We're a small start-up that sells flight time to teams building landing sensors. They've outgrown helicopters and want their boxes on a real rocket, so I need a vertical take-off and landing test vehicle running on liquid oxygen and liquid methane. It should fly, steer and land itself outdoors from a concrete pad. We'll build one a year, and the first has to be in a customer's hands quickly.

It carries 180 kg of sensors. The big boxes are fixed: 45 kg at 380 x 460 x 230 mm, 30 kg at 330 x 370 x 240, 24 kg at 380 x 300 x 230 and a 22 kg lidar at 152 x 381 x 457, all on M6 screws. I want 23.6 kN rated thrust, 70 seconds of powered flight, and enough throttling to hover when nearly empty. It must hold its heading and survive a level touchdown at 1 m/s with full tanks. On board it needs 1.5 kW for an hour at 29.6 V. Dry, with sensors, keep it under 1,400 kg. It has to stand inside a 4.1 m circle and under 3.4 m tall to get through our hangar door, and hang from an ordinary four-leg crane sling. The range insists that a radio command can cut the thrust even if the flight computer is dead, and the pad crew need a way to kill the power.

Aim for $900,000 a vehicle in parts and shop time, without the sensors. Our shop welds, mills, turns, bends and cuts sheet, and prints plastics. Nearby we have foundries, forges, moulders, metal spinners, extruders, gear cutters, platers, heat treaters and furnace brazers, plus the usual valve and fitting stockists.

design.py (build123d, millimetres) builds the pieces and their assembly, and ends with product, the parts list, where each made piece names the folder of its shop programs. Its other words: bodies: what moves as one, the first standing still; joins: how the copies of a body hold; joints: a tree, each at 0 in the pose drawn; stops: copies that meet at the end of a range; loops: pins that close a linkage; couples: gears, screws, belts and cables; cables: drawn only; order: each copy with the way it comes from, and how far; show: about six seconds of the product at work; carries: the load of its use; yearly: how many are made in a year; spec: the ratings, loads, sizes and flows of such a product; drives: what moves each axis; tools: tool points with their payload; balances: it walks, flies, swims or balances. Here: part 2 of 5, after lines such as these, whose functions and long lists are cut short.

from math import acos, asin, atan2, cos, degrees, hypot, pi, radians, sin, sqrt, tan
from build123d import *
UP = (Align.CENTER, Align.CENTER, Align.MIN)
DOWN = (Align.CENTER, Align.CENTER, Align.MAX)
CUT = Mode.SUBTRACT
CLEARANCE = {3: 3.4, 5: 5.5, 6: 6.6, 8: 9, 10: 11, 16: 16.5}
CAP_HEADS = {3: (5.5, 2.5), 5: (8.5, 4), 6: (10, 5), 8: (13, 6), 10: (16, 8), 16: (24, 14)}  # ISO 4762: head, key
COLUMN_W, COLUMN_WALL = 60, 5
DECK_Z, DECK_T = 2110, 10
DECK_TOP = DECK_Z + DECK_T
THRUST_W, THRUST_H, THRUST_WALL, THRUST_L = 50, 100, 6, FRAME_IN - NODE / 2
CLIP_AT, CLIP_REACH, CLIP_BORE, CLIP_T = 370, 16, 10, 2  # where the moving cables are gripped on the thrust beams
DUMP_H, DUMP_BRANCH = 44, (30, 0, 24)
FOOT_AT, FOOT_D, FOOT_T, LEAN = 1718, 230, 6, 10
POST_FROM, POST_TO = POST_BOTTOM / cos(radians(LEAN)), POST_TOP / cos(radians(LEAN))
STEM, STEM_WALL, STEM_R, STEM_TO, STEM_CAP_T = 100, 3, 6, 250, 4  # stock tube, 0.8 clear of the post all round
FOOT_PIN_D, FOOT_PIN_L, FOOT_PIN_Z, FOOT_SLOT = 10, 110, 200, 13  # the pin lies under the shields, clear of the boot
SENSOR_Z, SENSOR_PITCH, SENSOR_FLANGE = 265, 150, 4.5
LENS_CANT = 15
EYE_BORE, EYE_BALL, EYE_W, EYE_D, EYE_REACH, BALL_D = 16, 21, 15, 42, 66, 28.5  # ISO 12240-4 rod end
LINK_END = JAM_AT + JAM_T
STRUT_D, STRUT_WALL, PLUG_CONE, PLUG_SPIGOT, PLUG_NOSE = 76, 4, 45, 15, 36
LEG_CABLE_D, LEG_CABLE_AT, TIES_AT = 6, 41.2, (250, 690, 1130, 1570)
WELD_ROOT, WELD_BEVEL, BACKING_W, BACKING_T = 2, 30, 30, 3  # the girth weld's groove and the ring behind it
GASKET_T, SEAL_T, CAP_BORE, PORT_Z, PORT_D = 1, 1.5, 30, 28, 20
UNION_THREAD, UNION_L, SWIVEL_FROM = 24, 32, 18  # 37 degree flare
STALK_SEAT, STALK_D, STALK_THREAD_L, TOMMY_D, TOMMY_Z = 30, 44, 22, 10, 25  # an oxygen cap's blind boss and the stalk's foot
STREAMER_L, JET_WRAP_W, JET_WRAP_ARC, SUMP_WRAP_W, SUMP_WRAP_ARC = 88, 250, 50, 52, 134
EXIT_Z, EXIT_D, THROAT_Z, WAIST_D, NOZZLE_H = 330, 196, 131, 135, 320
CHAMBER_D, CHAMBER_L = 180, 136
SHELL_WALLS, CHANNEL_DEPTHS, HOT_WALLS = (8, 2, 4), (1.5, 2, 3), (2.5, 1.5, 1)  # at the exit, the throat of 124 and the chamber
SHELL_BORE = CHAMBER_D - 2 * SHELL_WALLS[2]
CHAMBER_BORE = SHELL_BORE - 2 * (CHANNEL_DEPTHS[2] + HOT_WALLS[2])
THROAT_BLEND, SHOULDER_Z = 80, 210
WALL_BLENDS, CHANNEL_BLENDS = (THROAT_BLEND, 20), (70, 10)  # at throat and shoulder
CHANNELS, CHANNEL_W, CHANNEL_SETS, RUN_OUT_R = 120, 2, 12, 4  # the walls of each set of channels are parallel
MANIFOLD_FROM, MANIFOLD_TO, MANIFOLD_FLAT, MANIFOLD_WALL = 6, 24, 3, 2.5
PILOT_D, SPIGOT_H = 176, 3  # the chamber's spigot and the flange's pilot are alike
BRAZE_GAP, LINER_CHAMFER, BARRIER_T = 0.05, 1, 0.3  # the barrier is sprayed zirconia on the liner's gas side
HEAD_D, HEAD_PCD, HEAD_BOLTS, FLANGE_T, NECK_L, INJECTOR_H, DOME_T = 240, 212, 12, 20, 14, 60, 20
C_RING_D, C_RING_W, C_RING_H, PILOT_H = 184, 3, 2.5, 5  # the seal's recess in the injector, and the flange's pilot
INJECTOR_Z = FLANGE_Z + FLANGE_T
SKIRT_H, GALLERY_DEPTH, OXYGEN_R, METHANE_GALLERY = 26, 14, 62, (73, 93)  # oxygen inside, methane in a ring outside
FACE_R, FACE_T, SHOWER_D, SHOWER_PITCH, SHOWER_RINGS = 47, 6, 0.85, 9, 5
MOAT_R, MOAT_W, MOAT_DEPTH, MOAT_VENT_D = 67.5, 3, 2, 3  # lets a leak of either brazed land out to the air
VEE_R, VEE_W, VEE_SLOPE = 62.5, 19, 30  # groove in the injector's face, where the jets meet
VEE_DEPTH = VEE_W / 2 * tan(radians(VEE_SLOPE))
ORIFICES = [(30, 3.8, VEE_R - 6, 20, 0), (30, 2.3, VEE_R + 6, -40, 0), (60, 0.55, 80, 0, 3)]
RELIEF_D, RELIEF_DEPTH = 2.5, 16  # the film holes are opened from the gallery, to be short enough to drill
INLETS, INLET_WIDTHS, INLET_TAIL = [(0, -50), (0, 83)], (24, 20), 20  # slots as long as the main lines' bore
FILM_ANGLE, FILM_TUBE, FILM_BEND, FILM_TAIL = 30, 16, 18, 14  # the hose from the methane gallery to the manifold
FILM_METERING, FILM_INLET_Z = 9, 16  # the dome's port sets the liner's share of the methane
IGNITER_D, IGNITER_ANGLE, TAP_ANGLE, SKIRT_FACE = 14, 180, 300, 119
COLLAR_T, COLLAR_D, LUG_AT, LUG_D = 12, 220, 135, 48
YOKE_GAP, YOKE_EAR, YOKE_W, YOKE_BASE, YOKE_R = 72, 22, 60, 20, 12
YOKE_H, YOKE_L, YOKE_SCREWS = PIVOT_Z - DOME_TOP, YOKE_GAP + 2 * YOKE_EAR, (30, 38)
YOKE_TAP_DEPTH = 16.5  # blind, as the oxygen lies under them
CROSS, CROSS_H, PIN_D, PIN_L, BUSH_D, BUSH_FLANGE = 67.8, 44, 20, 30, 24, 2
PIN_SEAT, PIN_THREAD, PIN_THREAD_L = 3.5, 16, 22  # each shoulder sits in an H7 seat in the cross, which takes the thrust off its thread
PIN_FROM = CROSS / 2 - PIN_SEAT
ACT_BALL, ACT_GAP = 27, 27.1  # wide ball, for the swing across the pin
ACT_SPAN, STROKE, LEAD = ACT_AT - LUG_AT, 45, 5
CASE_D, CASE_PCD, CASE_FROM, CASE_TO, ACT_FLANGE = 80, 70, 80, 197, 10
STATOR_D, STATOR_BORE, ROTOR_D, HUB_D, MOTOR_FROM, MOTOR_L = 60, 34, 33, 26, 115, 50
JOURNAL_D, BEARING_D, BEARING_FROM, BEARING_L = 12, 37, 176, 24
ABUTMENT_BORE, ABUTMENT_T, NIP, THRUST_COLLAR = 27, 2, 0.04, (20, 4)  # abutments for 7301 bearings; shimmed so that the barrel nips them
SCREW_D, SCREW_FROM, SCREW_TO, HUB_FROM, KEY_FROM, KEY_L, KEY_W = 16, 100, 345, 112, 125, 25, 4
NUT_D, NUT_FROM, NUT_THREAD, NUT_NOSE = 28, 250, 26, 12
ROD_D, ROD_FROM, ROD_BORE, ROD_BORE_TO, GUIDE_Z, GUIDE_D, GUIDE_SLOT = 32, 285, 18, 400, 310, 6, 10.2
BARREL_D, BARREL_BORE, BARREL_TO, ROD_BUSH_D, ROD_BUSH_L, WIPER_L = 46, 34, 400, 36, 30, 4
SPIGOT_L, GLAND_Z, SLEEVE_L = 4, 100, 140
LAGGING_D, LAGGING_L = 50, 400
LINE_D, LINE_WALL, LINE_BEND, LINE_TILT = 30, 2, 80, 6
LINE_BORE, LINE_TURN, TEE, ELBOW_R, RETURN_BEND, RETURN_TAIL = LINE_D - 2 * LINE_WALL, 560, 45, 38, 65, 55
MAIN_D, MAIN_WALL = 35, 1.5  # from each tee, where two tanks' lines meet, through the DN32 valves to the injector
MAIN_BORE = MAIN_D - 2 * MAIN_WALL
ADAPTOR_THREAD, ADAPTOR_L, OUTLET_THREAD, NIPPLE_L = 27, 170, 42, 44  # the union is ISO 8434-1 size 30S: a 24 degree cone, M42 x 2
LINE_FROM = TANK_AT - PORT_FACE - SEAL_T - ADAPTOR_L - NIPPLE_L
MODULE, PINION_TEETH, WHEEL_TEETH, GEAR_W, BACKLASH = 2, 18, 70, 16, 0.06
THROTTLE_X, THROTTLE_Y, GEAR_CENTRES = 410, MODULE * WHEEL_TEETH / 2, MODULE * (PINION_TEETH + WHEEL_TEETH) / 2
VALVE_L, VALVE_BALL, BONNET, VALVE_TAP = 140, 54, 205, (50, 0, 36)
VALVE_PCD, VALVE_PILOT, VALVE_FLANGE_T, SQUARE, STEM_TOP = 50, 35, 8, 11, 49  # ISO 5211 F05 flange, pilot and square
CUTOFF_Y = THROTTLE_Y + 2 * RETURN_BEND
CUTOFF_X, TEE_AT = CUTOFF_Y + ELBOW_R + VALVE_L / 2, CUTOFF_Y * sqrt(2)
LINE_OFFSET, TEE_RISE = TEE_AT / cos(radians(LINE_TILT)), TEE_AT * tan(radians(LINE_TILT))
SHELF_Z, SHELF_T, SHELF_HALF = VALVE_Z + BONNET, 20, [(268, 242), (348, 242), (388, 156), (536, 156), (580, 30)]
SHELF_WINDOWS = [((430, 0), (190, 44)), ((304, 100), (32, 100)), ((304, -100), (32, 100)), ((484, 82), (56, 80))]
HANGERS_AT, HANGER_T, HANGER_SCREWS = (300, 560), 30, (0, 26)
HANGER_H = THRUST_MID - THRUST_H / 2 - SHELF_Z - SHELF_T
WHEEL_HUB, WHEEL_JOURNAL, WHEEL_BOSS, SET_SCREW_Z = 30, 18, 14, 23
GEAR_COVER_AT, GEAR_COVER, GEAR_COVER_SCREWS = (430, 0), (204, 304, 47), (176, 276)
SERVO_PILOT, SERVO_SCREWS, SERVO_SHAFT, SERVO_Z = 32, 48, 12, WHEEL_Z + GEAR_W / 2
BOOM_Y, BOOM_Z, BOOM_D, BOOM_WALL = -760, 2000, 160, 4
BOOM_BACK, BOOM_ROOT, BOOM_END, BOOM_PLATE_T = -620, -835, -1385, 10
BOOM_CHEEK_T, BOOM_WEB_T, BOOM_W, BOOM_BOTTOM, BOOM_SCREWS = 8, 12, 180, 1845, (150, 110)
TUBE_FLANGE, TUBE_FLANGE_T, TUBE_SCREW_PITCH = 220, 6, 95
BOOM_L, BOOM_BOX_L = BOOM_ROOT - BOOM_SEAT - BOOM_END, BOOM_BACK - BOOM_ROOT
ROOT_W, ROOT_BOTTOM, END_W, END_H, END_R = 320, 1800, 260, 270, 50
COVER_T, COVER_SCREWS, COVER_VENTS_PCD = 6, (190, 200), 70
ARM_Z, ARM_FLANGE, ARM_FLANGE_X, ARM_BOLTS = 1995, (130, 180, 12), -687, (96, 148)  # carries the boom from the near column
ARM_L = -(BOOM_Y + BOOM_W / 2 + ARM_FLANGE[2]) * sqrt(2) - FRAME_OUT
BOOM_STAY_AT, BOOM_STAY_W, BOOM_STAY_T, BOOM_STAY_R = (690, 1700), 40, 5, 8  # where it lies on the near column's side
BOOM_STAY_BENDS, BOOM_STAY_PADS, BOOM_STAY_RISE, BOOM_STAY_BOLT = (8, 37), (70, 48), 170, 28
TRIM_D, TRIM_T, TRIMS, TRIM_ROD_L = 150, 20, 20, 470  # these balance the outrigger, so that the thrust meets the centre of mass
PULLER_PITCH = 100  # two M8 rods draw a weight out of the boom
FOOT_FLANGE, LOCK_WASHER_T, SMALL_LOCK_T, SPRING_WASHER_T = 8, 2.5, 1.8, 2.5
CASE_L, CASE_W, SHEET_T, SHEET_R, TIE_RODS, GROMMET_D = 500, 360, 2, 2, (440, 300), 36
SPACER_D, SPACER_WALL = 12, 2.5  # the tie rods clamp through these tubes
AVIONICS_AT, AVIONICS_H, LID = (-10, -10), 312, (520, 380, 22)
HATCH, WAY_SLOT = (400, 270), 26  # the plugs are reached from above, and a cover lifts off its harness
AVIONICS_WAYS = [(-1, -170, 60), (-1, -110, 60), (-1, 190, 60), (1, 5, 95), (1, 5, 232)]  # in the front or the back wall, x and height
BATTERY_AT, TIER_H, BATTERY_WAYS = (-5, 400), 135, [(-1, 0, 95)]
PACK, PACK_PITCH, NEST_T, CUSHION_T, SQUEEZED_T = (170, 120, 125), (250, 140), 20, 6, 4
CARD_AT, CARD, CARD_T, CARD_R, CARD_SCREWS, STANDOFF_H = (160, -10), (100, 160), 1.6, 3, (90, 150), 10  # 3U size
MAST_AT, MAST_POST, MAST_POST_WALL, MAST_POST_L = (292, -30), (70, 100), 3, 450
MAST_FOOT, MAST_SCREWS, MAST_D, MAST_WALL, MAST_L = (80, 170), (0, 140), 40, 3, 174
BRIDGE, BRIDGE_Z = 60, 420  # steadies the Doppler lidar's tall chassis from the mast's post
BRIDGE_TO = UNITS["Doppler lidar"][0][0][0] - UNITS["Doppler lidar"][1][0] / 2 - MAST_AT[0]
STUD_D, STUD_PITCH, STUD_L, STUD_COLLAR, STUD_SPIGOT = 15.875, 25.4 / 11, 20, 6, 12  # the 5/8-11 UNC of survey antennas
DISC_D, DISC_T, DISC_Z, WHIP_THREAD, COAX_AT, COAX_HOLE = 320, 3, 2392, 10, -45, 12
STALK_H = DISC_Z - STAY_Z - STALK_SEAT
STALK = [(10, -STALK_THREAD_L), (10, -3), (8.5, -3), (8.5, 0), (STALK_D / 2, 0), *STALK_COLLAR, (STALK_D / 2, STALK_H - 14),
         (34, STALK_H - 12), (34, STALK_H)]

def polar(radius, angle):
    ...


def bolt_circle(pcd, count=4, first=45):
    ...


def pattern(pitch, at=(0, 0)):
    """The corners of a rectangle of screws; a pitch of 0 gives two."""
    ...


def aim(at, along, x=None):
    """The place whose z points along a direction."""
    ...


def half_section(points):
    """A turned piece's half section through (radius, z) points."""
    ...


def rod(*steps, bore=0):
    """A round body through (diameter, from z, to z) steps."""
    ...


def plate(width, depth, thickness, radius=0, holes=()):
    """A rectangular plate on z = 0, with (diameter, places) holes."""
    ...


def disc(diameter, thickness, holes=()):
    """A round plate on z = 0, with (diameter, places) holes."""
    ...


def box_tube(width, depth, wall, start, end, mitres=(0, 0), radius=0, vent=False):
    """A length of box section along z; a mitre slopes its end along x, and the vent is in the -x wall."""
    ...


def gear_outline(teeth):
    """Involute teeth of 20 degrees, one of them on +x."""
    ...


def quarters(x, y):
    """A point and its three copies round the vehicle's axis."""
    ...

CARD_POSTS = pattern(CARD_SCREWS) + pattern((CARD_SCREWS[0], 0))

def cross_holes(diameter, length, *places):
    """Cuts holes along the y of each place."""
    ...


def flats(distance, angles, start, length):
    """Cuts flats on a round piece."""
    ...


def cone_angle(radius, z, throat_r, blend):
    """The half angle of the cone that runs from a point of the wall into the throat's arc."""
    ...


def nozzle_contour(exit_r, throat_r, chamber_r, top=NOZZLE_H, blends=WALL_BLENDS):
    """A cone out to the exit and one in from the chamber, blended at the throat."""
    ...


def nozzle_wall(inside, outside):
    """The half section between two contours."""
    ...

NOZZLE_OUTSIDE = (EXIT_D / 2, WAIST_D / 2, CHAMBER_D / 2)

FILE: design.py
NOZZLE_INSIDE = [r - wall for r, wall in zip(NOZZLE_OUTSIDE, SHELL_WALLS)]
CHANNEL_PATH = [r - depth + CHANNEL_W / 2 for r, depth in zip(NOZZLE_INSIDE, CHANNEL_DEPTHS)]
LINER_OUTSIDE = [r - BRAZE_GAP for r in NOZZLE_INSIDE]
LINER_INSIDE = [r - depth - wall for r, depth, wall in zip(NOZZLE_INSIDE, CHANNEL_DEPTHS, HOT_WALLS)]
LINER_TOP, EXIT_ANGLE = INJECTOR_Z - EXIT_Z, cone_angle(EXIT_D / 2, 0, WAIST_D / 2, THROAT_BLEND)
SET_ANGLE = 360 / CHANNEL_SETS
CHANNEL_TILTS = [360 * (k + 0.5) / CHANNELS - SET_ANGLE / 2 for k in range(CHANNELS // CHANNEL_SETS)]
FILM_INLET = aim((EXIT_D / 2 - FILM_INLET_Z * tan(EXIT_ANGLE), 0, FILM_INLET_Z), (cos(EXIT_ANGLE), 0, sin(EXIT_ANGLE)),
                 (-sin(EXIT_ANGLE), 0, cos(EXIT_ANGLE)))


def manifold_floor(z):
    return EXIT_D / 2 - z * tan(EXIT_ANGLE) - MANIFOLD_WALL / cos(EXIT_ANGLE), z


def make_nozzle():
    flat, end = manifold_floor(MANIFOLD_FROM + MANIFOLD_FLAT), manifold_floor(MANIFOLD_TO)
    with BuildPart() as piece:
        revolve(nozzle_wall(nozzle_contour(*NOZZLE_INSIDE), nozzle_contour(*NOZZLE_OUTSIDE, blends=(THROAT_BLEND, 0))), Axis.Z)
        revolve(half_section([(0, MANIFOLD_FROM), (flat[0], MANIFOLD_FROM), flat, end, (0, MANIFOLD_TO)]), Axis.Z, mode=CUT)
        with Locations((0, 0, NOZZLE_H)):
            Hole(PILOT_D / 2, SPIGOT_H + 0.2)
        with Locations(FILM_INLET):
            Hole((FILM_TUBE + 0.1) / 2, 2 * MANIFOLD_WALL)
    return piece.part


def channel_path():
    """The middle of a channel's round floor: it runs out inside the manifold, and is open at the liner's top."""
    cone, *rest = nozzle_contour(*CHANNEL_PATH, LINER_TOP + CHANNEL_W, CHANNEL_BLENDS).edges().sort_by(Axis.Y)
    low, high = (Vector(vertex) for vertex in cone.vertices().sort_by(Axis.Y))
    start = low + (high - low) * (MANIFOLD_FROM + RUN_OUT_R) / high.Y
    with BuildLine() as path:
        JernArc(start, (low - high).normalized(), RUN_OUT_R, 75)
        Line(start, high)
        add(rest)
    return path.wire()


def channel(tilt):
    """A channel that lies so far round from the middle of its set."""
    with BuildPart() as piece:
        with BuildSketch(Plane.XY.offset(LINER_TOP + CHANNEL_W)):
            with Locations(Pos(CHANNEL_PATH[2], 0) * Rot(0, 0, -tilt)):
                SlotCenterPoint((1.2, 0), (0, 0), CHANNEL_W)  # reaches past the ribs' tops
        sweep(path=Plane.XZ * channel_path())
    return Rot(0, 0, tilt) * piece.part


def liner_section(keep):
    """The liner is parted at the throat, to go into the shell from both ends; there the chamfers link the channels of its two parts."""
    wall = nozzle_wall(*(nozzle_contour(*radii, LINER_TOP) for radii in (LINER_INSIDE, LINER_OUTSIDE)))
    half = wall.face().split(Plane.XY.offset(THROAT_Z), keep)
    return half.chamfer_2d(LINER_CHAMFER, LINER_CHAMFER, [half.vertices().sort_by_distance((LINER_OUTSIDE[1], 0, THROAT_Z))[0]])


def cooled_liner(keep):
    wall, channels = liner_section(keep), [channel(tilt) for tilt in CHANNEL_TILTS]
    with BuildPart() as piece:
        revolve(wall, Axis.Z)
        with PolarLocations(0, CHANNEL_SETS):
            add(channels, mode=CUT)
    return piece.part


def make_nozzle_liner():
    return cooled_liner(Keep.BOTTOM)


def make_chamber_liner():
    return cooled_liner(Keep.TOP)


PILOT_FIT, WELD_LAND = PILOT_D / 2 - 0.05, SHELL_BORE / 2 + WELD_ROOT
WELD_RISE = (SHELL_WALLS[2] - WELD_ROOT) * tan(radians(WELD_BEVEL))
CHAMBER_OUTSIDE = [(PILOT_FIT - 0.5, -SPIGOT_H), (PILOT_FIT, 0.5 - SPIGOT_H), (PILOT_FIT, 0), (CHAMBER_D / 2, 0),
                   (CHAMBER_D / 2, CHAMBER_L - WELD_RISE), (WELD_LAND, CHAMBER_L)]
FLANGE_OUTSIDE = [(WELD_LAND, -NECK_L), (CHAMBER_D / 2, WELD_RISE - NECK_L), (CHAMBER_D / 2, 0), (HEAD_D / 2, 0), (HEAD_D / 2, FLANGE_T),
                  (PILOT_FIT, FLANGE_T), (PILOT_FIT, FLANGE_T + PILOT_H - 0.5), (PILOT_FIT - 0.5, FLANGE_T + PILOT_H)]
SKIRT_INSIDE = [(C_RING_D / 2, 0), (C_RING_D / 2, C_RING_H), (PILOT_D / 2, C_RING_H), (PILOT_D / 2, PILOT_H + 0.2),
                (CHAMBER_BORE / 2, PILOT_H + 0.2), (CHAMBER_BORE / 2, SKIRT_H)]


def make_chamber():
    with BuildPart() as piece:
        revolve(half_section([(SHELL_BORE / 2, -SPIGOT_H), *CHAMBER_OUTSIDE, (SHELL_BORE / 2, CHAMBER_L)]), Axis.Z)
    return piece.part


HEAD_HOLES = bolt_circle(HEAD_PCD, HEAD_BOLTS, 15)


def make_chamber_flange():
    """The neck keeps the weld's heat from the sealing face."""
    with BuildPart() as piece:
        revolve(half_section([(SHELL_BORE / 2, -NECK_L), *FLANGE_OUTSIDE, (SHELL_BORE / 2, FLANGE_T + PILOT_H)]), Axis.Z)
        with Locations(*HEAD_HOLES):
            Hole(8 / 2)
    return piece.part


def make_actuator_collar():
    with BuildPart() as piece:
        with BuildSketch():
            Circle(COLLAR_D / 2)
            for angle in (90, 180):
                with Locations(polar(LUG_AT / 2, angle)):
                    SlotCenterToCenter(LUG_AT, LUG_D, rotation=angle)
                with Locations(polar(LUG_AT, angle)):
                    Circle(EYE_BORE / 2, mode=CUT)
            Circle(CHAMBER_D / 2 + 0.15, mode=CUT)
        extrude(amount=COLLAR_T)
    return piece.part


def orifices():
    """Each orifice's size, its length to the gallery's floor, and its mouth with z into the metal."""
    holes = []
    for count, d, radius, slant, first in ORIFICES:
        z = SKIRT_H + VEE_DEPTH * max(0, 1 - abs(radius - VEE_R) / (VEE_W / 2))
        length, mouth = (INJECTOR_H - GALLERY_DEPTH - z) / cos(radians(slant)), Pos(radius, 0, z) * Rot(0, -slant, 0)
        holes += [(d, length, Rot(0, 0, first + 360 * k / count) * mouth) for k in range(count)]
    return holes


RELIEFS_AT = [(mouth.position.X, mouth.position.Y, INJECTOR_H - GALLERY_DEPTH) for d, _, mouth in orifices() if d == ORIFICES[-1][1]]
SHOWER_AT = [at for k in range(SHOWER_RINGS + 1) for at in bolt_circle(2 * k * SHOWER_PITCH, max(1, 6 * k), 0)]
FILM_PORT = polar(INLETS[1][1], FILM_ANGLE)
DOME_HOLES = [(CLEARANCE[8], HEAD_HOLES), (FILM_METERING, [FILM_PORT]), (MOAT_VENT_D, bolt_circle(2 * MOAT_R, 2, 0))]


def skirt_port(angle):
    return aim((*polar(SKIRT_FACE, angle), SKIRT_H / 2), (*polar(1, angle), 0), (0, 0, 1))


def make_injector():
    with BuildPart() as piece:
        revolve(half_section([*SKIRT_INSIDE, (0, SKIRT_H), (0, INJECTOR_H), (HEAD_D / 2, INJECTOR_H), (HEAD_D / 2, 0)]), Axis.Z)
        with BuildSketch(Plane.XY.offset(INJECTOR_H)):
            Circle(MOAT_R + MOAT_W / 2)
            Circle(MOAT_R - MOAT_W / 2, mode=CUT)
        extrude(amount=-MOAT_DEPTH, mode=CUT)
        with BuildSketch(Plane.XY.offset(INJECTOR_H)):
            Circle(METHANE_GALLERY[1])
            Circle(METHANE_GALLERY[0], mode=CUT)
            Circle(OXYGEN_R)
        extrude(amount=-GALLERY_DEPTH, mode=CUT)
        stub((0, 0, SKIRT_H + FACE_T), (0, 0, 1), 2 * FACE_R, INJECTOR_H, CUT)
        with Locations(*SHOWER_AT):
            Cylinder(SHOWER_D / 2, INJECTOR_H, align=UP, mode=CUT)
        revolve(half_section([(VEE_R - VEE_W / 2, SKIRT_H), (VEE_R + VEE_W / 2, SKIRT_H), (VEE_R, SKIRT_H + VEE_DEPTH)]), Axis.Z, mode=CUT)
        for size, length in sorted({hole[:2] for hole in orifices()}):
            with Locations(*(mouth * Pos(0, 0, -1) for d, _, mouth in orifices() if d == size)):
                Cylinder(size / 2, length + 3, align=UP, mode=CUT)
        with Locations(*RELIEFS_AT):
            Hole(RELIEF_D / 2, RELIEF_DEPTH)
            with Locations((0, 0, -RELIEF_DEPTH)):  # the drill's point
                Cone(0, RELIEF_D / 2, RELIEF_D / 2 * tan(radians(31)), align=DOWN, mode=CUT)
        with Locations(*HEAD_HOLES):
            Hole(CLEARANCE[8] / 2)
        flats(SKIRT_FACE, (IGNITER_ANGLE, TAP_ANGLE), 0, INJECTOR_H)
        with Locations(skirt_port(IGNITER_ANGLE), skirt_port(TAP_ANGLE)):
            Hole(IGNITER_D / 2, HEAD_D / 4)
    return piece.part


def make_injector_dome():
    with BuildPart() as piece:
        add(disc(HEAD_D, DOME_T, DOME_HOLES))
        with BuildSketch():
            for at, width in zip(INLETS, INLET_WIDTHS):
                with Locations(at):
                    SlotOverall(MAIN_BORE, width)
        extrude(amount=DOME_T, mode=CUT)
        with Locations((*FILM_PORT, DOME_T)):
            Hole((FILM_TUBE + 0.1) / 2, MANIFOLD_WALL)
        with Locations(*((x, y, DOME_T) for x, y in pattern(YOKE_SCREWS))):
            Hole(8 / 2, YOKE_TAP_DEPTH)
    return piece.part

# Gimbal and its actuators

def make_yoke():
    with BuildPart() as piece:
        with BuildSketch(Plane.YZ):
            Rectangle(YOKE_W, YOKE_H, align=(Align.CENTER, Align.MIN))
            with Locations((0, YOKE_H)):
                Circle(YOKE_W / 2)
                Circle(BUSH_D / 2, mode=CUT)
        extrude(amount=YOKE_L / 2, both=True)
        with BuildSketch(Plane.XZ):
            with Locations((0, YOKE_BASE)):
                RectangleRounded(YOKE_GAP, 2 * YOKE_H, YOKE_R, align=(Align.CENTER, Align.MIN))
        extrude(amount=YOKE_W, both=True, mode=CUT)
        with Locations(*pattern(YOKE_SCREWS)):
            Hole(CLEARANCE[8] / 2)
    return piece.part


def make_gimbal_cross():
    with BuildPart() as piece:
        Box(CROSS, CROSS, CROSS_H)
        chamfer(piece.edges().filter_by(Axis.Z), 12)
        with Locations(*(aim((x, y, 0), (x, y, 0)) for x, y in quarters(CROSS / 2, 0))):
            CounterBoreHole(PIN_THREAD / 2, PIN_D / 2, PIN_SEAT, CROSS / 2)
    return piece.part


CAP_FIT = STATOR_D / 2 - 0.03
ACT_CAP_OUTSIDE = [(16, LINK_END), (16, CASE_FROM - ACT_FLANGE - 6), (22, CASE_FROM - ACT_FLANGE), (CASE_D / 2, CASE_FROM - ACT_FLANGE),
                   (CASE_D / 2, CASE_FROM), (CAP_FIT, CASE_FROM), (CAP_FIT, CASE_FROM + SPIGOT_L - 0.5),
                   (CAP_FIT - 0.5, CASE_FROM + SPIGOT_L)]
CASE_INSIDE = [(STATOR_D / 2 + 1, CASE_FROM), (STATOR_D / 2, CASE_FROM + 1), (STATOR_D / 2, MOTOR_FROM + MOTOR_L),
               (STATOR_BORE / 2, MOTOR_FROM + MOTOR_L),
               (STATOR_BORE / 2, BEARING_FROM - ABUTMENT_T), (BEARING_D / 2, BEARING_FROM - ABUTMENT_T), (BEARING_D / 2, CASE_TO - 0.5),
               (BEARING_D / 2 + 0.5, CASE_TO)]
CASE_OUTSIDE = [(CASE_D / 2, CASE_FROM), (CASE_D / 2, CASE_TO)]
BEARING_TO, BUSH_FROM = BEARING_FROM + BEARING_L, BARREL_TO - WIPER_L - ROD_BUSH_L
BARREL_SHOULDER = BEARING_TO + ABUTMENT_T - NIP
BARREL_OUTSIDE = [(CASE_D / 2, CASE_TO), (CASE_D / 2, CASE_TO + ACT_FLANGE), (BARREL_D / 2 + 3, CASE_TO + ACT_FLANGE),
                  (BARREL_D / 2, CASE_TO + ACT_FLANGE + 3), (BARREL_D / 2, BARREL_TO)]
BARREL_INSIDE = [(BEARING_D / 2 + 0.6, CASE_TO), (BEARING_D / 2 + 0.1, CASE_TO + 0.5), (BEARING_D / 2 + 0.1, BARREL_SHOULDER),
                 (BARREL_BORE / 2, BARREL_SHOULDER), (BARREL_BORE / 2, BUSH_FROM),
                 (ROD_BUSH_D / 2, BUSH_FROM), (ROD_BUSH_D / 2, BARREL_TO - 0.5), (ROD_BUSH_D / 2 + 0.5, BARREL_TO)]
ROD_TO, ROD_FIT = ACT_SPAN - LINK_END, ROD_D / 2 - 0.03
ROD_OUTSIDE = [(ROD_FIT, ROD_FROM), (ROD_FIT, ROD_TO - 1), (ROD_FIT - 1, ROD_TO)]
ROD_INSIDE = [(NUT_THREAD / 2, ROD_FROM), (NUT_THREAD / 2, ROD_FROM + NUT_NOSE + 7), (ROD_BORE / 2, ROD_FROM + NUT_NOSE + 7),
              (ROD_BORE / 2, ROD_BORE_TO), (8, ROD_BORE_TO), (8, ROD_TO)]
HUB_FIT = HUB_D / 2 - 0.03
HUB_OUTSIDE = [(HUB_FIT - 0.5, HUB_FROM), (HUB_FIT, HUB_FROM + 0.5), (HUB_FIT, MOTOR_FROM + MOTOR_L), (14.5, MOTOR_FROM + MOTOR_L),
               (14.5, MOTOR_FROM + MOTOR_L + 3), (9, MOTOR_FROM + MOTOR_L + 3), (9, BEARING_FROM)]
KEY_TOP = JOURNAL_D / 2 + 1.8  # DIN 6885 keyway


def make_actuator_cap():
    with BuildPart() as piece:
        revolve(half_section([(8, LINK_END), *ACT_CAP_OUTSIDE, (8, CASE_FROM + SPIGOT_L)]), Axis.Z)
        with Locations(*bolt_circle(CASE_PCD)):
            Cylinder(CLEARANCE[5] / 2, CASE_FROM, align=UP, mode=CUT)
    return piece.part


def make_motor_housing():
    with BuildPart() as piece:
        revolve(half_section([*CASE_OUTSIDE, *reversed(CASE_INSIDE)]), Axis.Z)
        for z, align in ((CASE_FROM, UP), (CASE_TO, DOWN)):
            with Locations(*((x, y, z) for x, y in bolt_circle(CASE_PCD))):
                Cylinder(5 / 2, 15, align=align, mode=CUT)
        with Locations(aim((0, 0, GLAND_Z), (0, 1, 0))):
            Cylinder(16 / 2, CASE_D, align=UP, mode=CUT)
    return piece.part


def make_actuator_barrel():
    """The slot keeps the push rod from turning, and its ends are the stroke's stops."""
    with BuildPart() as piece:
        revolve(half_section([*BARREL_OUTSIDE, *reversed(BARREL_INSIDE)]), Axis.Z)
        with Locations(*((x, y, CASE_TO) for x, y in bolt_circle(CASE_PCD))):
            Cylinder(CLEARANCE[5] / 2, ACT_FLANGE, align=UP, mode=CUT)
        with BuildSketch(Plane.YZ):
            with Locations((0, GUIDE_Z)):
                SlotOverall(2 * STROKE + CAP_HEADS[GUIDE_D][0], GUIDE_SLOT, rotation=90)
        extrude(amount=BARREL_D, mode=CUT)
    return piece.part


def make_push_rod():
    with BuildPart() as piece:
        revolve(half_section([*ROD_OUTSIDE, *reversed(ROD_INSIDE)]), Axis.Z)
        with Locations(aim((0, 0, GUIDE_Z), (1, 0, 0))):
            Cylinder(GUIDE_D / 2, ROD_D, align=UP, mode=CUT)
    return piece.part


def make_rotor_hub():
    with BuildPart() as piece:
        revolve(half_section([(JOURNAL_D / 2, HUB_FROM), *HUB_OUTSIDE, (JOURNAL_D / 2, BEARING_FROM)]), Axis.Z)
        Box(KEY_TOP, KEY_W, BEARING_FROM, align=(Align.MIN, Align.CENTER, Align.MIN), mode=CUT)
    return piece.part


# Feed lines and throttle drive

def make_feed_line():
    with BuildPart() as piece:
        with BuildLine() as path:
            FilletPolyline((LINE_FROM, 0), (LINE_TURN, 0), (LINE_TURN, LINE_OFFSET), (TEE, LINE_OFFSET), radius=LINE_BEND)
        with BuildSketch(Plane.YZ.offset(LINE_FROM)):
            Circle(LINE_D / 2)
            Circle(LINE_BORE / 2, mode=CUT)
        sweep(path=path.line)
    return piece.part


def make_riser():
    return rod((MAIN_D, 0, 2 * TEE_RISE), bore=MAIN_BORE)


RETURN_REACH = THROTTLE_X - CUTOFF_X + RETURN_TAIL


def make_return_bend():
    """From a cut-off valve's outlet round to its throttle's inlet."""
    with BuildPart() as piece:
        with BuildLine() as path:
            Line((0, 0), (RETURN_REACH, 0))
            ThreePointArc((RETURN_REACH, 0), (RETURN_REACH + RETURN_BEND, RETURN_BEND), (RETURN_REACH, 2 * RETURN_BEND))
            Line((RETURN_REACH, 2 * RETURN_BEND), (RETURN_REACH - RETURN_TAIL, 2 * RETURN_BEND))
        with BuildSketch(Plane.YZ):
            Circle(MAIN_D / 2)
            Circle(MAIN_BORE / 2, mode=CUT)
        sweep(path=path.line)
    return piece.part


def make_shelf_hanger():
    with BuildPart() as piece:
        Box(HANGER_T, THRUST_W, HANGER_H, align=UP)
        with Locations(*pattern(HANGER_SCREWS)):
            Cylinder(8 / 2, 22, align=UP, mode=CUT)
    return piece.part


CUTOFFS_AT, THROTTLES_AT = ([(x, -y), (x, y)] for x, y in ((CUTOFF_X, CUTOFF_Y), (THROTTLE_X, THROTTLE_Y)))  # oxygen, methane
PINION_AT, SHELF_BOLTS = (THROTTLE_X + GEAR_CENTRES, -THROTTLE_Y), [at for x in HANGERS_AT for at in pattern(HANGER_SCREWS, (x, 0))]
SHELF_BORES = [(VALVE_PILOT, CUTOFFS_AT + THROTTLES_AT), (SERVO_PILOT, [PINION_AT])]


def valve_holes(centres):
    return [(x + u, y + v) for x, y in centres for u, v in bolt_circle(VALVE_PCD)]


def make_valve_shelf():
    """The valves hang under it, stems upright; one bore takes a throttle's pilot and its wheel's bush. The windows air the gears' cover."""
    with BuildPart() as piece:
        with BuildSketch() as outline:
            Polygon(*((x, -y) for x, y in SHELF_HALF), *reversed(SHELF_HALF), align=None)
            fillet(outline.vertices(), 10)
            for at, size in SHELF_WINDOWS:
                with Locations(at):
                    RectangleRounded(*size, 15, mode=CUT)
            for d, places in [*SHELF_BORES, (CLEARANCE[8], SHELF_BOLTS), (CLEARANCE[6], valve_holes(CUTOFFS_AT)),
                              (6, valve_holes(THROTTLES_AT) + pattern(GEAR_COVER_SCREWS, GEAR_COVER_AT)),
                              (5, pattern((SERVO_SCREWS,) * 2, PINION_AT))]:
                with Locations(*places):
                    Circle(d / 2, mode=CUT)
        extrude(amount=SHELF_T)
    return piece.part


# Over the oxygen wheel the encoder's lead comes out, and over the methane wheel is a vent.
GEAR_COVER_HOLES = [(CLEARANCE[6], pattern(GEAR_COVER_SCREWS)), *((10, [(x - GEAR_COVER_AT[0], y)]) for x, y in THROTTLES_AT)]


def make_gear_cover():
    return folded_case(GEAR_COVER, GEAR_COVER_HOLES)


def make_cover_spacer():
    return rod((SPACER_D, 0, GEAR_COVER[2] - SHEET_T), bore=SPACER_D - 2 * SPACER_WALL)


WHEEL_FIT = WHEEL_HUB / 2 - 0.05  # runs free in its bush once that is pressed in, and in the cold
SET_SCREW_SEATS = [aim((*polar(WHEEL_HUB / 2, angle), SET_SCREW_Z), (*polar(1, angle), 0)) for angle in (0, 90)]


def make_throttle_wheel():
    """Its journal runs in a bush in the shelf; two set screws take the play out of the valve's square."""
    with BuildPart() as piece:
        extrude(gear_outline(WHEEL_TEETH), GEAR_W)
        revolve(half_section([(0, -WHEEL_JOURNAL), (WHEEL_FIT - 0.5, -WHEEL_JOURNAL), (WHEEL_FIT, 0.5 - WHEEL_JOURNAL), (WHEEL_FIT, 0),
                              (WHEEL_HUB / 2, GEAR_W), (WHEEL_HUB / 2, GEAR_W + WHEEL_BOSS), (0, GEAR_W + WHEEL_BOSS)]), Axis.Z)
        Box(SQUARE, SQUARE, 4 * GEAR_W, mode=CUT)
        with Locations(*SET_SCREW_SEATS):
            Hole(6 / 2, WHEEL_HUB / 2)
    return piece.part


def make_throttle_pinion():
    with BuildPart() as piece:
        extrude(gear_outline(PINION_TEETH), GEAR_W / 2, both=True)
        Hole(SERVO_SHAFT / 2)
        Box(KEY_TOP, KEY_W, GEAR_W, align=(Align.MIN, Align.CENTER, Align.CENTER), mode=CUT)
    return piece.part


# Side boom

BOOM_CHEEK_H = DECK_Z - BOOM_PLATE_T - BOOM_BOTTOM


def make_boom_cheek():
    x, y = BOOM_BOX_L / 2 - 28, BOOM_CHEEK_H / 2 - 28
    with BuildPart() as piece:
        with BuildSketch():
            Rectangle(BOOM_BOX_L, BOOM_CHEEK_H)
            with BuildSketch(mode=CUT) as windows:
                Rectangle(2 * x, 2 * y)
                for side in (1, -1):
                    Rectangle(2 * BOOM_CHEEK_H, 18, rotation=side * degrees(atan2(y, x)), mode=CUT)
                fillet(windows.vertices(), 7)
        extrude(amount=BOOM_CHEEK_T)
    return piece.part


WEB_X, WEB_Z = (BOOM_BACK + BOOM_ROOT) / 2, BOOM_BOTTOM + BOOM_CHEEK_H / 2
WEB_HOLES = pattern(ARM_BOLTS, (ARM_FLANGE_X - WEB_X, ARM_Z - WEB_Z))


STAY_OUT_R = BOOM_STAY_R + BOOM_STAY_T
STAY_ROOT = Rot(0, 0, 225) * Pos(BOOM_STAY_AT[0], -COLUMN_W / 2, BOOM_STAY_AT[1])
STAY_SLANT = (STAY_ROOT.position.Y - BOOM_Y - BOOM_W / 2 - BOOM_STAY_PADS[0] * sin(pi / 4)
              - STAY_OUT_R * (1 - cos(pi / 4))) / sin(radians(BOOM_STAY_BENDS[1]))
STAY_LEGS = [(BOOM_STAY_PADS[0], 0), (STAY_SLANT, BOOM_STAY_RISE), (BOOM_STAY_PADS[1], 0)]  # the length and rise of each


def stay_starts():
    """Where each leg of the boom's stay begins, on its outer face."""
    starts = [Location()]
    for (length, rise), angle in zip(STAY_LEGS, BOOM_STAY_BENDS):
        starts.append(starts[-1] * Pos(length, -STAY_OUT_R, rise) * Rot(0, 0, -angle) * Pos(0, STAY_OUT_R))
    return starts


STAY_EYE = stay_starts()[-1] * Pos(BOOM_STAY_BOLT, 0)


def make_boom_stay():
    half = BOOM_STAY_W / 2
    with BuildPart() as piece:
        for start, (length, rise), angle in zip(stay_starts(), STAY_LEGS, (*BOOM_STAY_BENDS, 0)):
            with BuildSketch(Plane(start * Plane.XZ.location)):
                Polygon((0, -half), (length, rise - half), (length, rise + half), (0, half), align=None)
            extrude(amount=BOOM_STAY_T)
            if angle:
                with BuildSketch(Plane(start * Pos(length, 0, rise) * Plane.YZ.location)):
                    Rectangle(BOOM_STAY_T, BOOM_STAY_W, align=(Align.MAX, Align.CENTER))
                revolve(axis=Axis((start * Pos(length, -STAY_OUT_R)).position, (0, 0, -1)), revolution_arc=angle)
        cross_holes(CLEARANCE[10], 3 * BOOM_STAY_T, STAY_EYE)
    return piece.part


def make_boom_web():
    eye = (STAY_ROOT * STAY_EYE).position
    return plate(BOOM_BOX_L, BOOM_CHEEK_H, BOOM_WEB_T, holes=[(10, [*WEB_HOLES, (eye.X - WEB_X, eye.Z - WEB_Z)])])


def make_boom_arm():
    return box_tube(THRUST_W, THRUST_H, THRUST_WALL, 0, ARM_L, (0, -45), vent=True)


def make_arm_flange():
    return plate(*ARM_FLANGE, 8, [(CLEARANCE[10], pattern(ARM_BOLTS))])


def make_trim_weight():
    return disc(TRIM_D, TRIM_T, [(CLEARANCE[16] + 0.5, [(0, 0)]), (8, pattern((PULLER_PITCH, 0)))])


def make_boom_top_plate():
    return plate(BOOM_BOX_L, BOOM_W, BOOM_PLATE_T, holes=[(8, pattern(BOOM_SCREWS))])


def make_boom_back_plate():
    return plate(BOOM_W - BOOM_CHEEK_T - BOOM_WEB_T, BOOM_CHEEK_H, BOOM_CHEEK_T, holes=[(100, [(0, 0)])])


TUBE_SCREWS = quarters(TUBE_SCREW_PITCH, 0) + quarters(TUBE_SCREW_PITCH, TUBE_SCREW_PITCH)


def make_boom_root_plate():
    with BuildPart() as piece:
        with BuildSketch():
            with Locations((0, ROOT_BOTTOM - BOOM_Z)):
                RectangleRounded(ROOT_W, DECK_TOP - ROOT_BOTTOM, 12, align=(Align.CENTER, Align.MIN))
            Circle(CLEARANCE[16] / 2, mode=CUT)
            with Locations(*TUBE_SCREWS):
                Circle(8 / 2, mode=CUT)
        extrude(amount=BOOM_PLATE_T)
    return piece.part


def make_boom_flange():
    return plate(TUBE_FLANGE, TUBE_FLANGE, TUBE_FLANGE_T, 8, [(CLEARANCE[16], [(0, 0)]), (CLEARANCE[8], TUBE_SCREWS)])


def make_boom_tube():
    return rod((BOOM_D, 0, BOOM_L), bore=BOOM_D - 2 * BOOM_WALL)


def make_boom_end_plate():
    return plate(END_W, END_H, BOOM_PLATE_T, END_R, [(BOOM_D - 2 * BOOM_WALL, [(0, 0)]), (6, pattern(COVER_SCREWS))])


def make_boom_cover():
    return plate(END_W - 2, END_H - 2, COVER_T, END_R, [(CLEARANCE[6], pattern(COVER_SCREWS)), (10, bolt_circle(COVER_VENTS_PCD, 3, 180))])


# Deck equipment

def folded_case(size, holes, ways=(), hatch=None):
    """A cover folded from one sheet, open below, with (diameter, places) holes on top; its (wall, x, z) cable holes are slotted to the rim."""
    (length, width, height), bend = size, SHEET_R + SHEET_T
    with BuildPart() as piece:
        for plane, across, along in ((Plane.XZ, length, width), (Plane.YZ, width, length)):
            with BuildSketch(plane):
                RectangleRounded(across, 2 * height, bend)
                RectangleRounded(across - 2 * SHEET_T, 2 * (height - SHEET_T), SHEET_R, mode=CUT)
                Rectangle(across, height, align=(Align.CENTER, Align.MAX), mode=CUT)
            extrude(amount=along / 2 - bend, both=True)
        with BuildSketch():
            for d, places in holes:
                with Locations(*places):
                    Circle(d / 2)
            if hatch:
                RectangleRounded(*hatch, 20)
        extrude(amount=height, mode=CUT)
        for wall, x, z in ways:
            with BuildSketch(Plane.XZ):
                with Locations((x, z)):
                    Circle(GROMMET_D / 2)
                    Rectangle(WAY_SLOT, z, align=(Align.CENTER, Align.MAX))
            extrude(amount=-wall * width, mode=CUT)
    return piece.part


ROD_HOLES = [(CLEARANCE[6], pattern(TIE_RODS))]


def make_avionics_case():
    return folded_case((CASE_L, CASE_W, AVIONICS_H), ROD_HOLES, AVIONICS_WAYS, HATCH)


def make_battery_case():
    return folded_case((CASE_L, CASE_W, TIER_H), ROD_HOLES, BATTERY_WAYS)


def make_avionics_lid():
    return folded_case(LID, ROD_HOLES)


def make_avionics_spacer():
    return rod((SPACER_D, 0, AVIONICS_H - SHEET_T), bore=SPACER_D - 2 * SPACER_WALL)


def make_battery_spacer():
    return rod((SPACER_D, 0, TIER_H - SHEET_T), bore=SPACER_D - 2 * SPACER_WALL)


def liner(thickness):
    return plate(CASE_L - 2 * SHEET_T - 4, CASE_W - 2 * SHEET_T - 4, thickness, 10, [(16, pattern(TIE_RODS))])


def make_battery_cushion():
    return liner(CUSHION_T)


def make_battery_nest():
    with BuildPart() as piece:
        add(liner(NEST_T))
        with Locations(*pattern(PACK_PITCH)):
            Box(*PACK, mode=CUT)
    return piece.part


def make_valve_driver_card():
    return plate(*CARD, CARD_T, CARD_R, [(3.2, CARD_POSTS)])


def make_mast_foot():
    return plate(*MAST_FOOT, FOOT_FLANGE, 6, [(CLEARANCE[6], pattern(MAST_SCREWS)), (20, [(0, 0)])])


def make_mast_post():
    return box_tube(*MAST_POST, MAST_POST_WALL, 0, MAST_POST_L, vent=True)


def make_mast_bridge():
    return box_tube(BRIDGE, BRIDGE, MAST_POST_WALL, MAST_POST[0] / 2, BRIDGE_TO)


def make_mast_head():
    return plate(*MAST_POST, FOOT_FLANGE, holes=[(20, [(0, 0)])])


def make_mast_tube():
    return rod((MAST_D, 0, MAST_L), bore=MAST_D - 2 * MAST_WALL)


STUD_FIT, STUD_TOP = MAST_D / 2 - MAST_WALL - 0.2, STUD_COLLAR + STUD_L
STUD = [(STUD_FIT - 1, -STUD_SPIGOT), (STUD_FIT, 1 - STUD_SPIGOT), (STUD_FIT, 0), (MAST_D / 2, 0), (MAST_D / 2, STUD_COLLAR),
        (6, STUD_COLLAR), (6, STUD_COLLAR + 4), (STUD_D / 2, STUD_COLLAR + 4), (STUD_D / 2, STUD_TOP)]


def make_mast_stud():
    with BuildPart() as piece:
        revolve(half_section([(0, -STUD_SPIGOT), *STUD, (0, STUD_TOP)]), Axis.Z)
    return piece.part


def make_antenna_stalk():
    with BuildPart() as piece:
        revolve(half_section([(0, STALK[0][1]), *STALK, (0, STALK_H)]), Axis.Z)
        with Locations((0, 0, STALK_H)):
            Hole(WHIP_THREAD / 2, 28)
        cross_holes(TOMMY_D, STALK_D, Pos(0, 0, TOMMY_Z))
    return piece.part


def make_ground_plane():
    return disc(DISC_D, DISC_T, [(CLEARANCE[WHIP_THREAD], [(0, 0)]), (COAX_HOLE, [(COAX_AT, 0)])])


def make_battery_shelf():
    return plate(CASE_L + 6, CASE_W + 6, SHEET_T, 4, [(CLEARANCE[6], pattern(TIE_RODS))])


def make_vent_streamer():
    with BuildPart() as piece:
        with BuildSketch() as outline:
            Polygon((-18, 16), (-30, -STREAMER_L), (30, -STREAMER_L), (18, 16), align=None)
            fillet(outline.vertices(), 8)
            Circle(8 / 2, mode=CUT)
        extrude(amount=1)
    return piece.part


# Bought parts: standard ones have their catalogue sizes; of valves, sensors and boxes only the outside is drawn

def hexagon(across, low, high, mode=Mode.ADD):
    extrude(Pos(0, 0, low) * Face(Wire.make_polygon(bolt_circle(across / cos(pi / 6), 6, 0))), high - low, mode=mode)


def stub(at, along, diameter, length, mode=Mode.ADD):
    """A round boss, plug or bore that starts at a point."""
    with Locations(aim(at, along)):
        Cylinder(diameter / 2, length, align=UP, mode=mode)


def cap_screw(d, length):
    head, key = CAP_HEADS[d]
    with BuildPart() as piece:
        add(rod((d, -length, 0), (head, 0, d)))
        hexagon(key, d / 2, d, CUT)
    return piece.part


def button_screw(d, length, head, height, key):
    with BuildPart() as piece:
        with BuildSketch(Plane.XZ):
            with BuildLine():
                Polyline((0.3 * head, height), (0, height), (0, -length), (d / 2, -length), (d / 2, 0), (head / 2, 0), (head / 2, 0.5))
                RadiusArc((head / 2, 0.5), (0.3 * head, height), -head / 2)
            make_face()
        revolve(axis=Axis.Z)
        hexagon(key, height / 3, height, CUT)
    return piece.part


def hex_bolt(d, length, across, head):
    with BuildPart() as piece:
        Cylinder(d / 2, length, align=DOWN)
        hexagon(across, 0, head)
    return piece.part


def nut(d, across, height, collar=0):
    with BuildPart() as piece:
        hexagon(across, 0, height)
        Cylinder(across * 0.45, height + collar, align=UP)
        Hole(d / 2)
    return piece.part


def fitting(thread, depth, across, *steps, bore=0):
    """A part that screws into a port: its thread below z = 0, a sealing collar, a hexagon, then (diameter, to z) steps."""
    heights = [16, *(z for _, z in steps)]
    with BuildPart() as piece:
        add(rod((thread, -depth, 0), (across - 1, 0, 16), *((d, low, high) for (d, high), low in zip(steps, heights))))
        hexagon(across, 4, 16)
        if bore:
            Hole(bore / 2)
    return piece.part


def shoulder_screw(d, length, thread, thread_l, head, height, key):
    """ISO 7379; the shoulder is ground 0.03 under its reamed hole."""
    with BuildPart() as piece:
        add(rod((thread, -length - thread_l, -length), (d - 0.03, -length, 0), (head, 0, height)))
        hexagon(key, height / 2, height, CUT)
    return piece.part


def flange_nut(d, across, flange, height):
    with BuildPart() as piece:
        Cylinder(flange / 2, height / 6, align=UP)
        hexagon(across, 0, 0.8 * height)
        Cylinder(across * 0.45, height, align=UP)
        Hole(d / 2)
    return piece.part


def set_screw(d, length):
    with BuildPart() as piece:
        Cylinder(d / 2, length, align=DOWN)
        hexagon(d / 2, -d / 2, 0, CUT)
    return piece.part


def seal(thread, outside):
    return rod((outside, -SEAL_T, 0), bore=thread + 0.2)


def swivel(*steps):
    """A valve whose inlet nut turns on it and draws it onto a port union, so that the valve itself stands still; then (diameter, to z) steps."""
    heights = [UNION_L + 8, *(z for _, z in steps)]
    with BuildPart() as piece:
        add(rod((28, SWIVEL_FROM, heights[0]), *((d, low, high) for (d, high), low in zip(steps, heights))))
        hexagon(30, SWIVEL_FROM, heights[0] - 2)
        Cylinder(UNION_THREAD / 2, UNION_L, align=UP, mode=CUT)
    return piece.part


def elbow(d, bore, radius, tail=0, spigot=0):
    """A quarter bend of tube that starts up z and ends along x."""
    with BuildPart() as piece:
        with BuildSketch():
            Circle(d / 2)
            Circle(bore / 2, mode=CUT)
        revolve(axis=Axis((radius, 0, 0), (0, 1, 0)), revolution_arc=90)
        for length, place in ((tail, aim((radius, 0, radius), (1, 0, 0))), (spigot, Pos(0, 0, -spigot))):
            if length:
                with BuildSketch(Plane(place)):
                    Circle(d / 2)
                    Circle(bore / 2, mode=CUT)
                extrude(amount=length)
    return piece.part


def make_actuator_ball():
    with BuildPart() as piece:
        Sphere(BALL_D / 2)
        Box(EYE_D, EYE_BALL, EYE_D, mode=Mode.INTERSECT)
        stub((0, -ACT_BALL / 2, 0), (0, 1, 0), 20.5, ACT_BALL)
        stub((0, -EYE_BALL, 0), (0, 1, 0), EYE_BORE + 0.05, 2 * EYE_BALL, CUT)
    return piece.part


def rod_end_housing():
    with BuildPart() as piece:
        stub((0, -EYE_W / 2, 0), (0, 1, 0), EYE_D, EYE_W)
        stub((0, 0, EYE_D / 2 - 3), (0, 0, 1), 16, EYE_REACH - EYE_D / 2 + 3)
    return piece.part


def make_actuator_eye():
    with BuildPart() as piece:
        add(rod_end_housing())
        Sphere(BALL_D / 2 + 0.05, mode=CUT)
    return piece.part


def make_rod_end():
    # Eye and ball stand still on a leg, and are drawn as one
    with BuildPart() as piece:
        add(rod_end_housing())
        stub((0, -EYE_BALL / 2, 0), (0, 1, 0), 21, EYE_BALL)
        stub((0, -EYE_BALL, 0), (0, 1, 0), EYE_BORE + 0.05, 2 * EYE_BALL, CUT)
    return piece.part


def make_lifting_eye():
    with BuildPart() as piece:
        add(rod((20, -50, 0), (40, 0, 14)))
        with Locations((0, 0, 40)):
            Torus(28, 8, rotation=(90, 0, 0))
    return piece.part


def make_crush_pad():
    with BuildPart() as piece:
        with BuildSketch(Plane.XY.offset(STEM_TO + STEM_CAP_T)):
            RectangleRounded(STEM, STEM, STEM_R)
        extrude(amount=POST_TO)
        split(bisect_by=Plane((0, 0, POST_TO), z_dir=(tan(radians(LEAN)), 0, 1)), keep=Keep.BOTTOM)
    return piece.part


def make_foot_pin():
    return rod((FOOT_PIN_D + 0.08, -FOOT_PIN_L / 2, FOOT_PIN_L / 2), bore=6)


def leg_flange():
    return plate(60, SENSOR_PITCH + 16, SENSOR_FLANGE, 4, [(CLEARANCE[5], pattern((0, SENSOR_PITCH)))])


def make_laser_altimeter():
    with BuildPart() as piece:
        add(leg_flange())
        with Locations((0, 0, 4)):
            Box(96, 134, 60, align=UP)
        with Locations((0, 0, 64)):
            with GridLocations(18, 0, 5, 1):
                Box(7, 134, 6, align=DOWN, mode=CUT)
            Box(96, 4, 8, align=DOWN, mode=CUT)
        for x in (-22, 22):  # the lenses look out past the foot plate
            with Locations(Pos(x, -62, 42) * Rot(90 - LENS_CANT, 0, 0)):
                Cylinder(34 / 2, 12, align=UP)
                with Locations((0, 0, 12)):
                    Hole(30 / 2, 3)
        stub((25, 67, 30), (0, 1, 0), 14, 12)
    return piece.part


def make_engine_camera():
    with BuildPart() as piece:
        add(leg_flange())
        with Locations((-33, -45, 4)):
            Box(50, 60, 4, align=UP)
        with Locations((-33, -65, 8)):
            Box(50, 100, 36, align=UP)
        stub((-33, -55, 44), (0, 0, 1), 30, 8)
        stub((-33, -15, 24), (0, 1, 0), 12, 10)
    return piece.part


def make_plume_camera():
    with BuildPart() as piece:
        add(leg_flange())
        with Locations((-38, 70, 4)):
            Box(56, 55, 90, align=UP)
        stub((-38, 70, 94), (0, 0, 1), 40, 22)
        stub((-66, 70, 30), (-1, 0, 0), 12, 10)
    return piece.part

def make_cable_tie():
    """Drawn tight round a strut and the cable beside it."""
    with BuildPart() as piece:
        for band, mode in ((1.2, Mode.ADD), (0, CUT)):
            strut, cable = STRUT_D / 2 + band, LEG_CABLE_D / 2 + 0.4 + band
            slope = degrees(asin((strut - cable) / LEG_CABLE_AT))
            (x0, y0), (x1, y1) = polar(strut, slope), polar(cable, slope)
            y1 += LEG_CABLE_AT
            with BuildSketch():
                with BuildLine():
                    ThreePointArc((-x0, y0), (0, -strut), (x0, y0))
                    ThreePointArc((-x1, y1), (0, LEG_CABLE_AT + cable), (x1, y1))
                    Line((x0, y0), (x1, y1))
                    Line((-x0, y0), (-x1, y1))
                make_face()
            extrude(amount=8, mode=mode)
    return piece.part


def make_cable_clip():
    with BuildPart() as piece:
        with Locations((CLIP_REACH / 2 - 3, 0)):
            Box(CLIP_REACH + 6, 12, CLIP_T, align=UP)
        for d, mode in ((CLIP_BORE + 2 * CLIP_T, Mode.ADD), (CLIP_BORE, CUT)):
            stub((CLIP_REACH, -6, CLIP_BORE / 2 + CLIP_T), (0, 1, 0), d, 12, mode)
        Hole(CLEARANCE[5] / 2)
    return piece.part


def make_drain_cap():
    return fitting(PORT_D, 20, 27, (28, 56), (66, 90), (60, 94))


def make_outlet_adaptor():
    with BuildPart() as piece:
        add(fitting(ADAPTOR_THREAD, 24, 34, (LINE_D, ADAPTOR_L - 34), (OUTLET_THREAD, ADAPTOR_L)))
        hexagon(46, ADAPTOR_L - 34, ADAPTOR_L - 22)
        Hole(21 / 2)
        stub((0, 0, 24), (0, 0, 1), LINE_BORE, ADAPTOR_L, CUT)
    return piece.part


def make_weld_nipple():
    return rod((39, 0, 8), (LINE_D, 8, NIPPLE_L), bore=LINE_BORE)


def make_union_nut():
    with BuildPart() as piece:
        hexagon(50, -16, 14)
        Hole((LINE_D + 0.4) / 2)
        stub((0, 0, -16), (0, 0, 1), OUTLET_THREAD, 24, CUT)
    return piece.part


def make_tee():
    with BuildPart() as piece:
        for run, branch, mode in ((LINE_D, MAIN_D, Mode.ADD), (LINE_BORE, MAIN_BORE, CUT)):
            stub((-TEE, 0, 0), (1, 0, 0), run, 2 * TEE, mode)
            stub((0, 0, 0), (0, 0, 1), branch, TEE, mode)
            if mode == Mode.ADD:
                Sphere(LINE_D / 2 + 6)
                stub((0, 0, 0), (0, 0, -1), 22, 36)  # branch for the fill hose; its bore and fitting are left out
    return piece.part


def ball_port(plane, height, length):
    with BuildSketch(plane) as opening:
        Ellipse(MAIN_BORE / 2 - 0.1, height / 2) if height < MAIN_BORE else Circle(MAIN_BORE / 2)
    extrude(opening.sketch, amount=length / 2, both=True, mode=CUT)


def valve_body(port=MAIN_BORE):
    """The flow runs along x. The middle swings out from between the welded ends when the four tie bolts are drawn, and the
    gland at the top of the bonnet breathes into the open, between the flange's two posts."""
    with BuildPart() as piece:
        stub((-VALVE_L / 2, 0, 0), (1, 0, 0), MAIN_D, VALVE_L)
        stub((-27, 0, 0), (1, 0, 0), 66, 54)
        with Locations((-32, 0, 0), (32, 0, 0)):
            Box(10, 74, 74)
        for y, z in pattern((58, 58)):
            stub((-42, y, z), (1, 0, 0), 9, 84)
        stub((VALVE_TAP[0], 0, 0), (0, 0, 1), 22, VALVE_TAP[2])
        stub((0, 0, 0), (0, 0, 1), 32, BONNET - 40)
        with Locations((0, 0, BONNET)):
            Box(14, 56, 50, align=DOWN)
            Box(14, 36, 40, align=DOWN, mode=CUT)
            Cylinder(65 / 2, VALVE_FLANGE_T, align=DOWN)
            Cylinder(VALVE_PILOT / 2 - 0.02, 3, align=UP)
            with Locations(*bolt_circle(VALVE_PCD)):
                Hole(CLEARANCE[6] / 2, VALVE_FLANGE_T)
        Sphere(VALVE_BALL / 2 + 0.05, mode=CUT)
        ball_port(Plane.YZ, port, VALVE_L)
        for side in (1, -1):
            stub((side * 33, 0, 0), (side, 0, 0), MAIN_BORE, VALVE_L, CUT)
        stub((0, 0, 0), (0, 0, 1), 16.1, BONNET + 3, CUT)
        stub(VALVE_TAP, (0, 0, -1), IGNITER_D, 14, CUT)
        stub(VALVE_TAP, (0, 0, -1), 8, VALVE_TAP[2], CUT)
    return piece.part


def valve_ball(port=MAIN_BORE):
    """Ball and stem, shut: the port lies across the flow."""
    with BuildPart() as piece:
        Sphere(VALVE_BALL / 2)
        stub((0, 0, 0), (0, 0, 1), 16, BONNET + 3)
        Box(SQUARE - 0.03, SQUARE - 0.03, BONNET + STEM_TOP, align=UP)
        ball_port(Plane.XZ, port, 2 * VALVE_BALL)
    return piece.part


def tap_valve(*branches):
    """A small solenoid valve that screws into a port, with hose branches on its inlet."""
    with BuildPart() as piece:
        add(fitting(IGNITER_D, 12, 22, (25, 72), (12, 90)))
        for along in branches:
            stub((0, 0, 26), along, 10, 28)
    return piece.part


RELIEF_OUTLET = (0, -34, 52)


def make_line_relief_valve():
    """Guards what is shut in between a cut-off and its throttle. Igniter and jets draw from the branch under its seat."""
    with BuildPart() as piece:
        add(fitting(IGNITER_D, 12, 22, (26, 62), (20, 96), (10, 104)))
        stub((0, 0, 26), BACK, 10, 28)
        stub(RELIEF_OUTLET, BACK, 12, -RELIEF_OUTLET[1])
    return piece.part


def make_dump_nozzle():
    with BuildPart() as piece:
        add(fitting(PORT_D, 26, 32, (28, DUMP_H), bore=10))
        stub(DUMP_BRANCH, LEFT, 12, DUMP_BRANCH[0] - 8)
        stub(DUMP_BRANCH, LEFT, 6, DUMP_BRANCH[0], CUT)
        stub((0, 0, DUMP_H), BELOW, IGNITER_D, 14, CUT)
    return piece.part


def make_line_lagging():
    return rod((LAGGING_D, 0, LAGGING_L), bore=LINE_D)


CUTOFF_SOCKETS = (-74, -46)  # supply and encoder


def make_cutoff_actuator():
    with BuildPart() as piece:
        with BuildSketch():
            SlotCenterPoint((-37, 0), (0, 0), 76)
        extrude(amount=110)
        stub((0, 0, 0), (0, 0, 1), 26.2, 45, CUT)
        for x, y in bolt_circle(VALVE_PCD):
            stub((x, y, 0), (0, 0, 1), 6, 16, CUT)
        for x in CUTOFF_SOCKETS:
            stub((x, 0, 110), (0, 0, 1), 18, 16)
    return piece.part


def make_cutoff_output():
    with BuildPart() as piece:
        add(rod((26, 0.5, 44.9)))
        Box(SQUARE, SQUARE, STEM_TOP - SHELF_T, align=UP, mode=CUT)
    return piece.part


def make_wheel_bush():
    return rod((VALVE_PILOT + 0.06, BUSH_FLANGE - WHEEL_JOURNAL, 0), (42, 0, BUSH_FLANGE), bore=WHEEL_HUB + 0.01)


def make_throttle_servo():
    with BuildPart() as piece:
        add(plate(60, 60, 8, 5, [(CLEARANCE[5], pattern((SERVO_SCREWS,) * 2))]))
        add(rod((SERVO_PILOT - 0.03, -3, 0), (52, 0, 62), (48, 62, 135), (42, 135, 155)))
        stub((0, 0, -3), (0, 0, 1), SERVO_SHAFT + 0.1, 33, CUT)
        stub((0, 0, 145), (0, 1, 0), 16, 36)
    return piece.part


SHAFT_END = 0.5 - SERVO_Z - GEAR_W / 2  # just inside the pinion, which the end screw draws against the shoulder


def make_servo_output():
    with BuildPart() as piece:
        add(rod((SERVO_SHAFT - 0.02, SHAFT_END, GEAR_W / 2 - SERVO_Z), (17, GEAR_W / 2 - SERVO_Z, -4), (SERVO_SHAFT, -4, 29.9)))
        with Locations((0, 0, SHAFT_END)):
            Box(KEY_TOP - 0.1, KEY_W - 0.02, GEAR_W - 1, align=(Align.MIN, Align.CENTER, Align.MIN))
        stub((0, 0, SHAFT_END), (0, 0, 1), 5, 14, CUT)
    return piece.part


def make_injector_elbow():
    return elbow(MAIN_D, MAIN_BORE, ELBOW_R, INLET_TAIL)


def make_film_elbow():
    return elbow(FILM_TUBE, FILM_TUBE - 3, FILM_BEND, FILM_TAIL, MANIFOLD_WALL)


def make_chamber_seal():
    return rod((C_RING_D - 0.2, 0, C_RING_H + 0.02), bore=C_RING_D - 2 * C_RING_W)


IGNITER_INLET = 54


def make_igniter():
    with BuildPart() as piece:
        add(fitting(IGNITER_D, 30, 22, (28, 42), (12, 66), (16, 80)))
        for d, reach in ((20, 44), (8, IGNITER_INLET)):  # a solenoid valve for each propellant
            stub((0, -reach, 30), (0, 1, 0), d, 2 * reach)
    return piece.part


def make_chamber_transducer():
    return fitting(IGNITER_D, 16, 19, (20, 60), (12, 70))


def make_gimbal_bush():
    """Its bore is the E6 of ISO 4379, which closes as the bush is pressed in."""
    return rod((32, YOKE_GAP / 2 - BUSH_FLANGE, YOKE_GAP / 2), (BUSH_D + 0.05, YOKE_GAP / 2, YOKE_GAP / 2 + 20), bore=PIN_D + 0.05)


def make_gimbal_pin():
    top = PIN_FROM + PIN_L
    with BuildPart() as piece:
        add(rod((PIN_THREAD, PIN_FROM - PIN_THREAD_L, PIN_FROM), (PIN_D - 0.04, PIN_FROM, top), (30, top, top + 14)))
        hexagon(10, top + 6, top + 14, CUT)
    return piece.part


def make_stator():
    return rod((STATOR_D - 0.06, MOTOR_FROM, MOTOR_FROM + MOTOR_L), bore=STATOR_BORE)
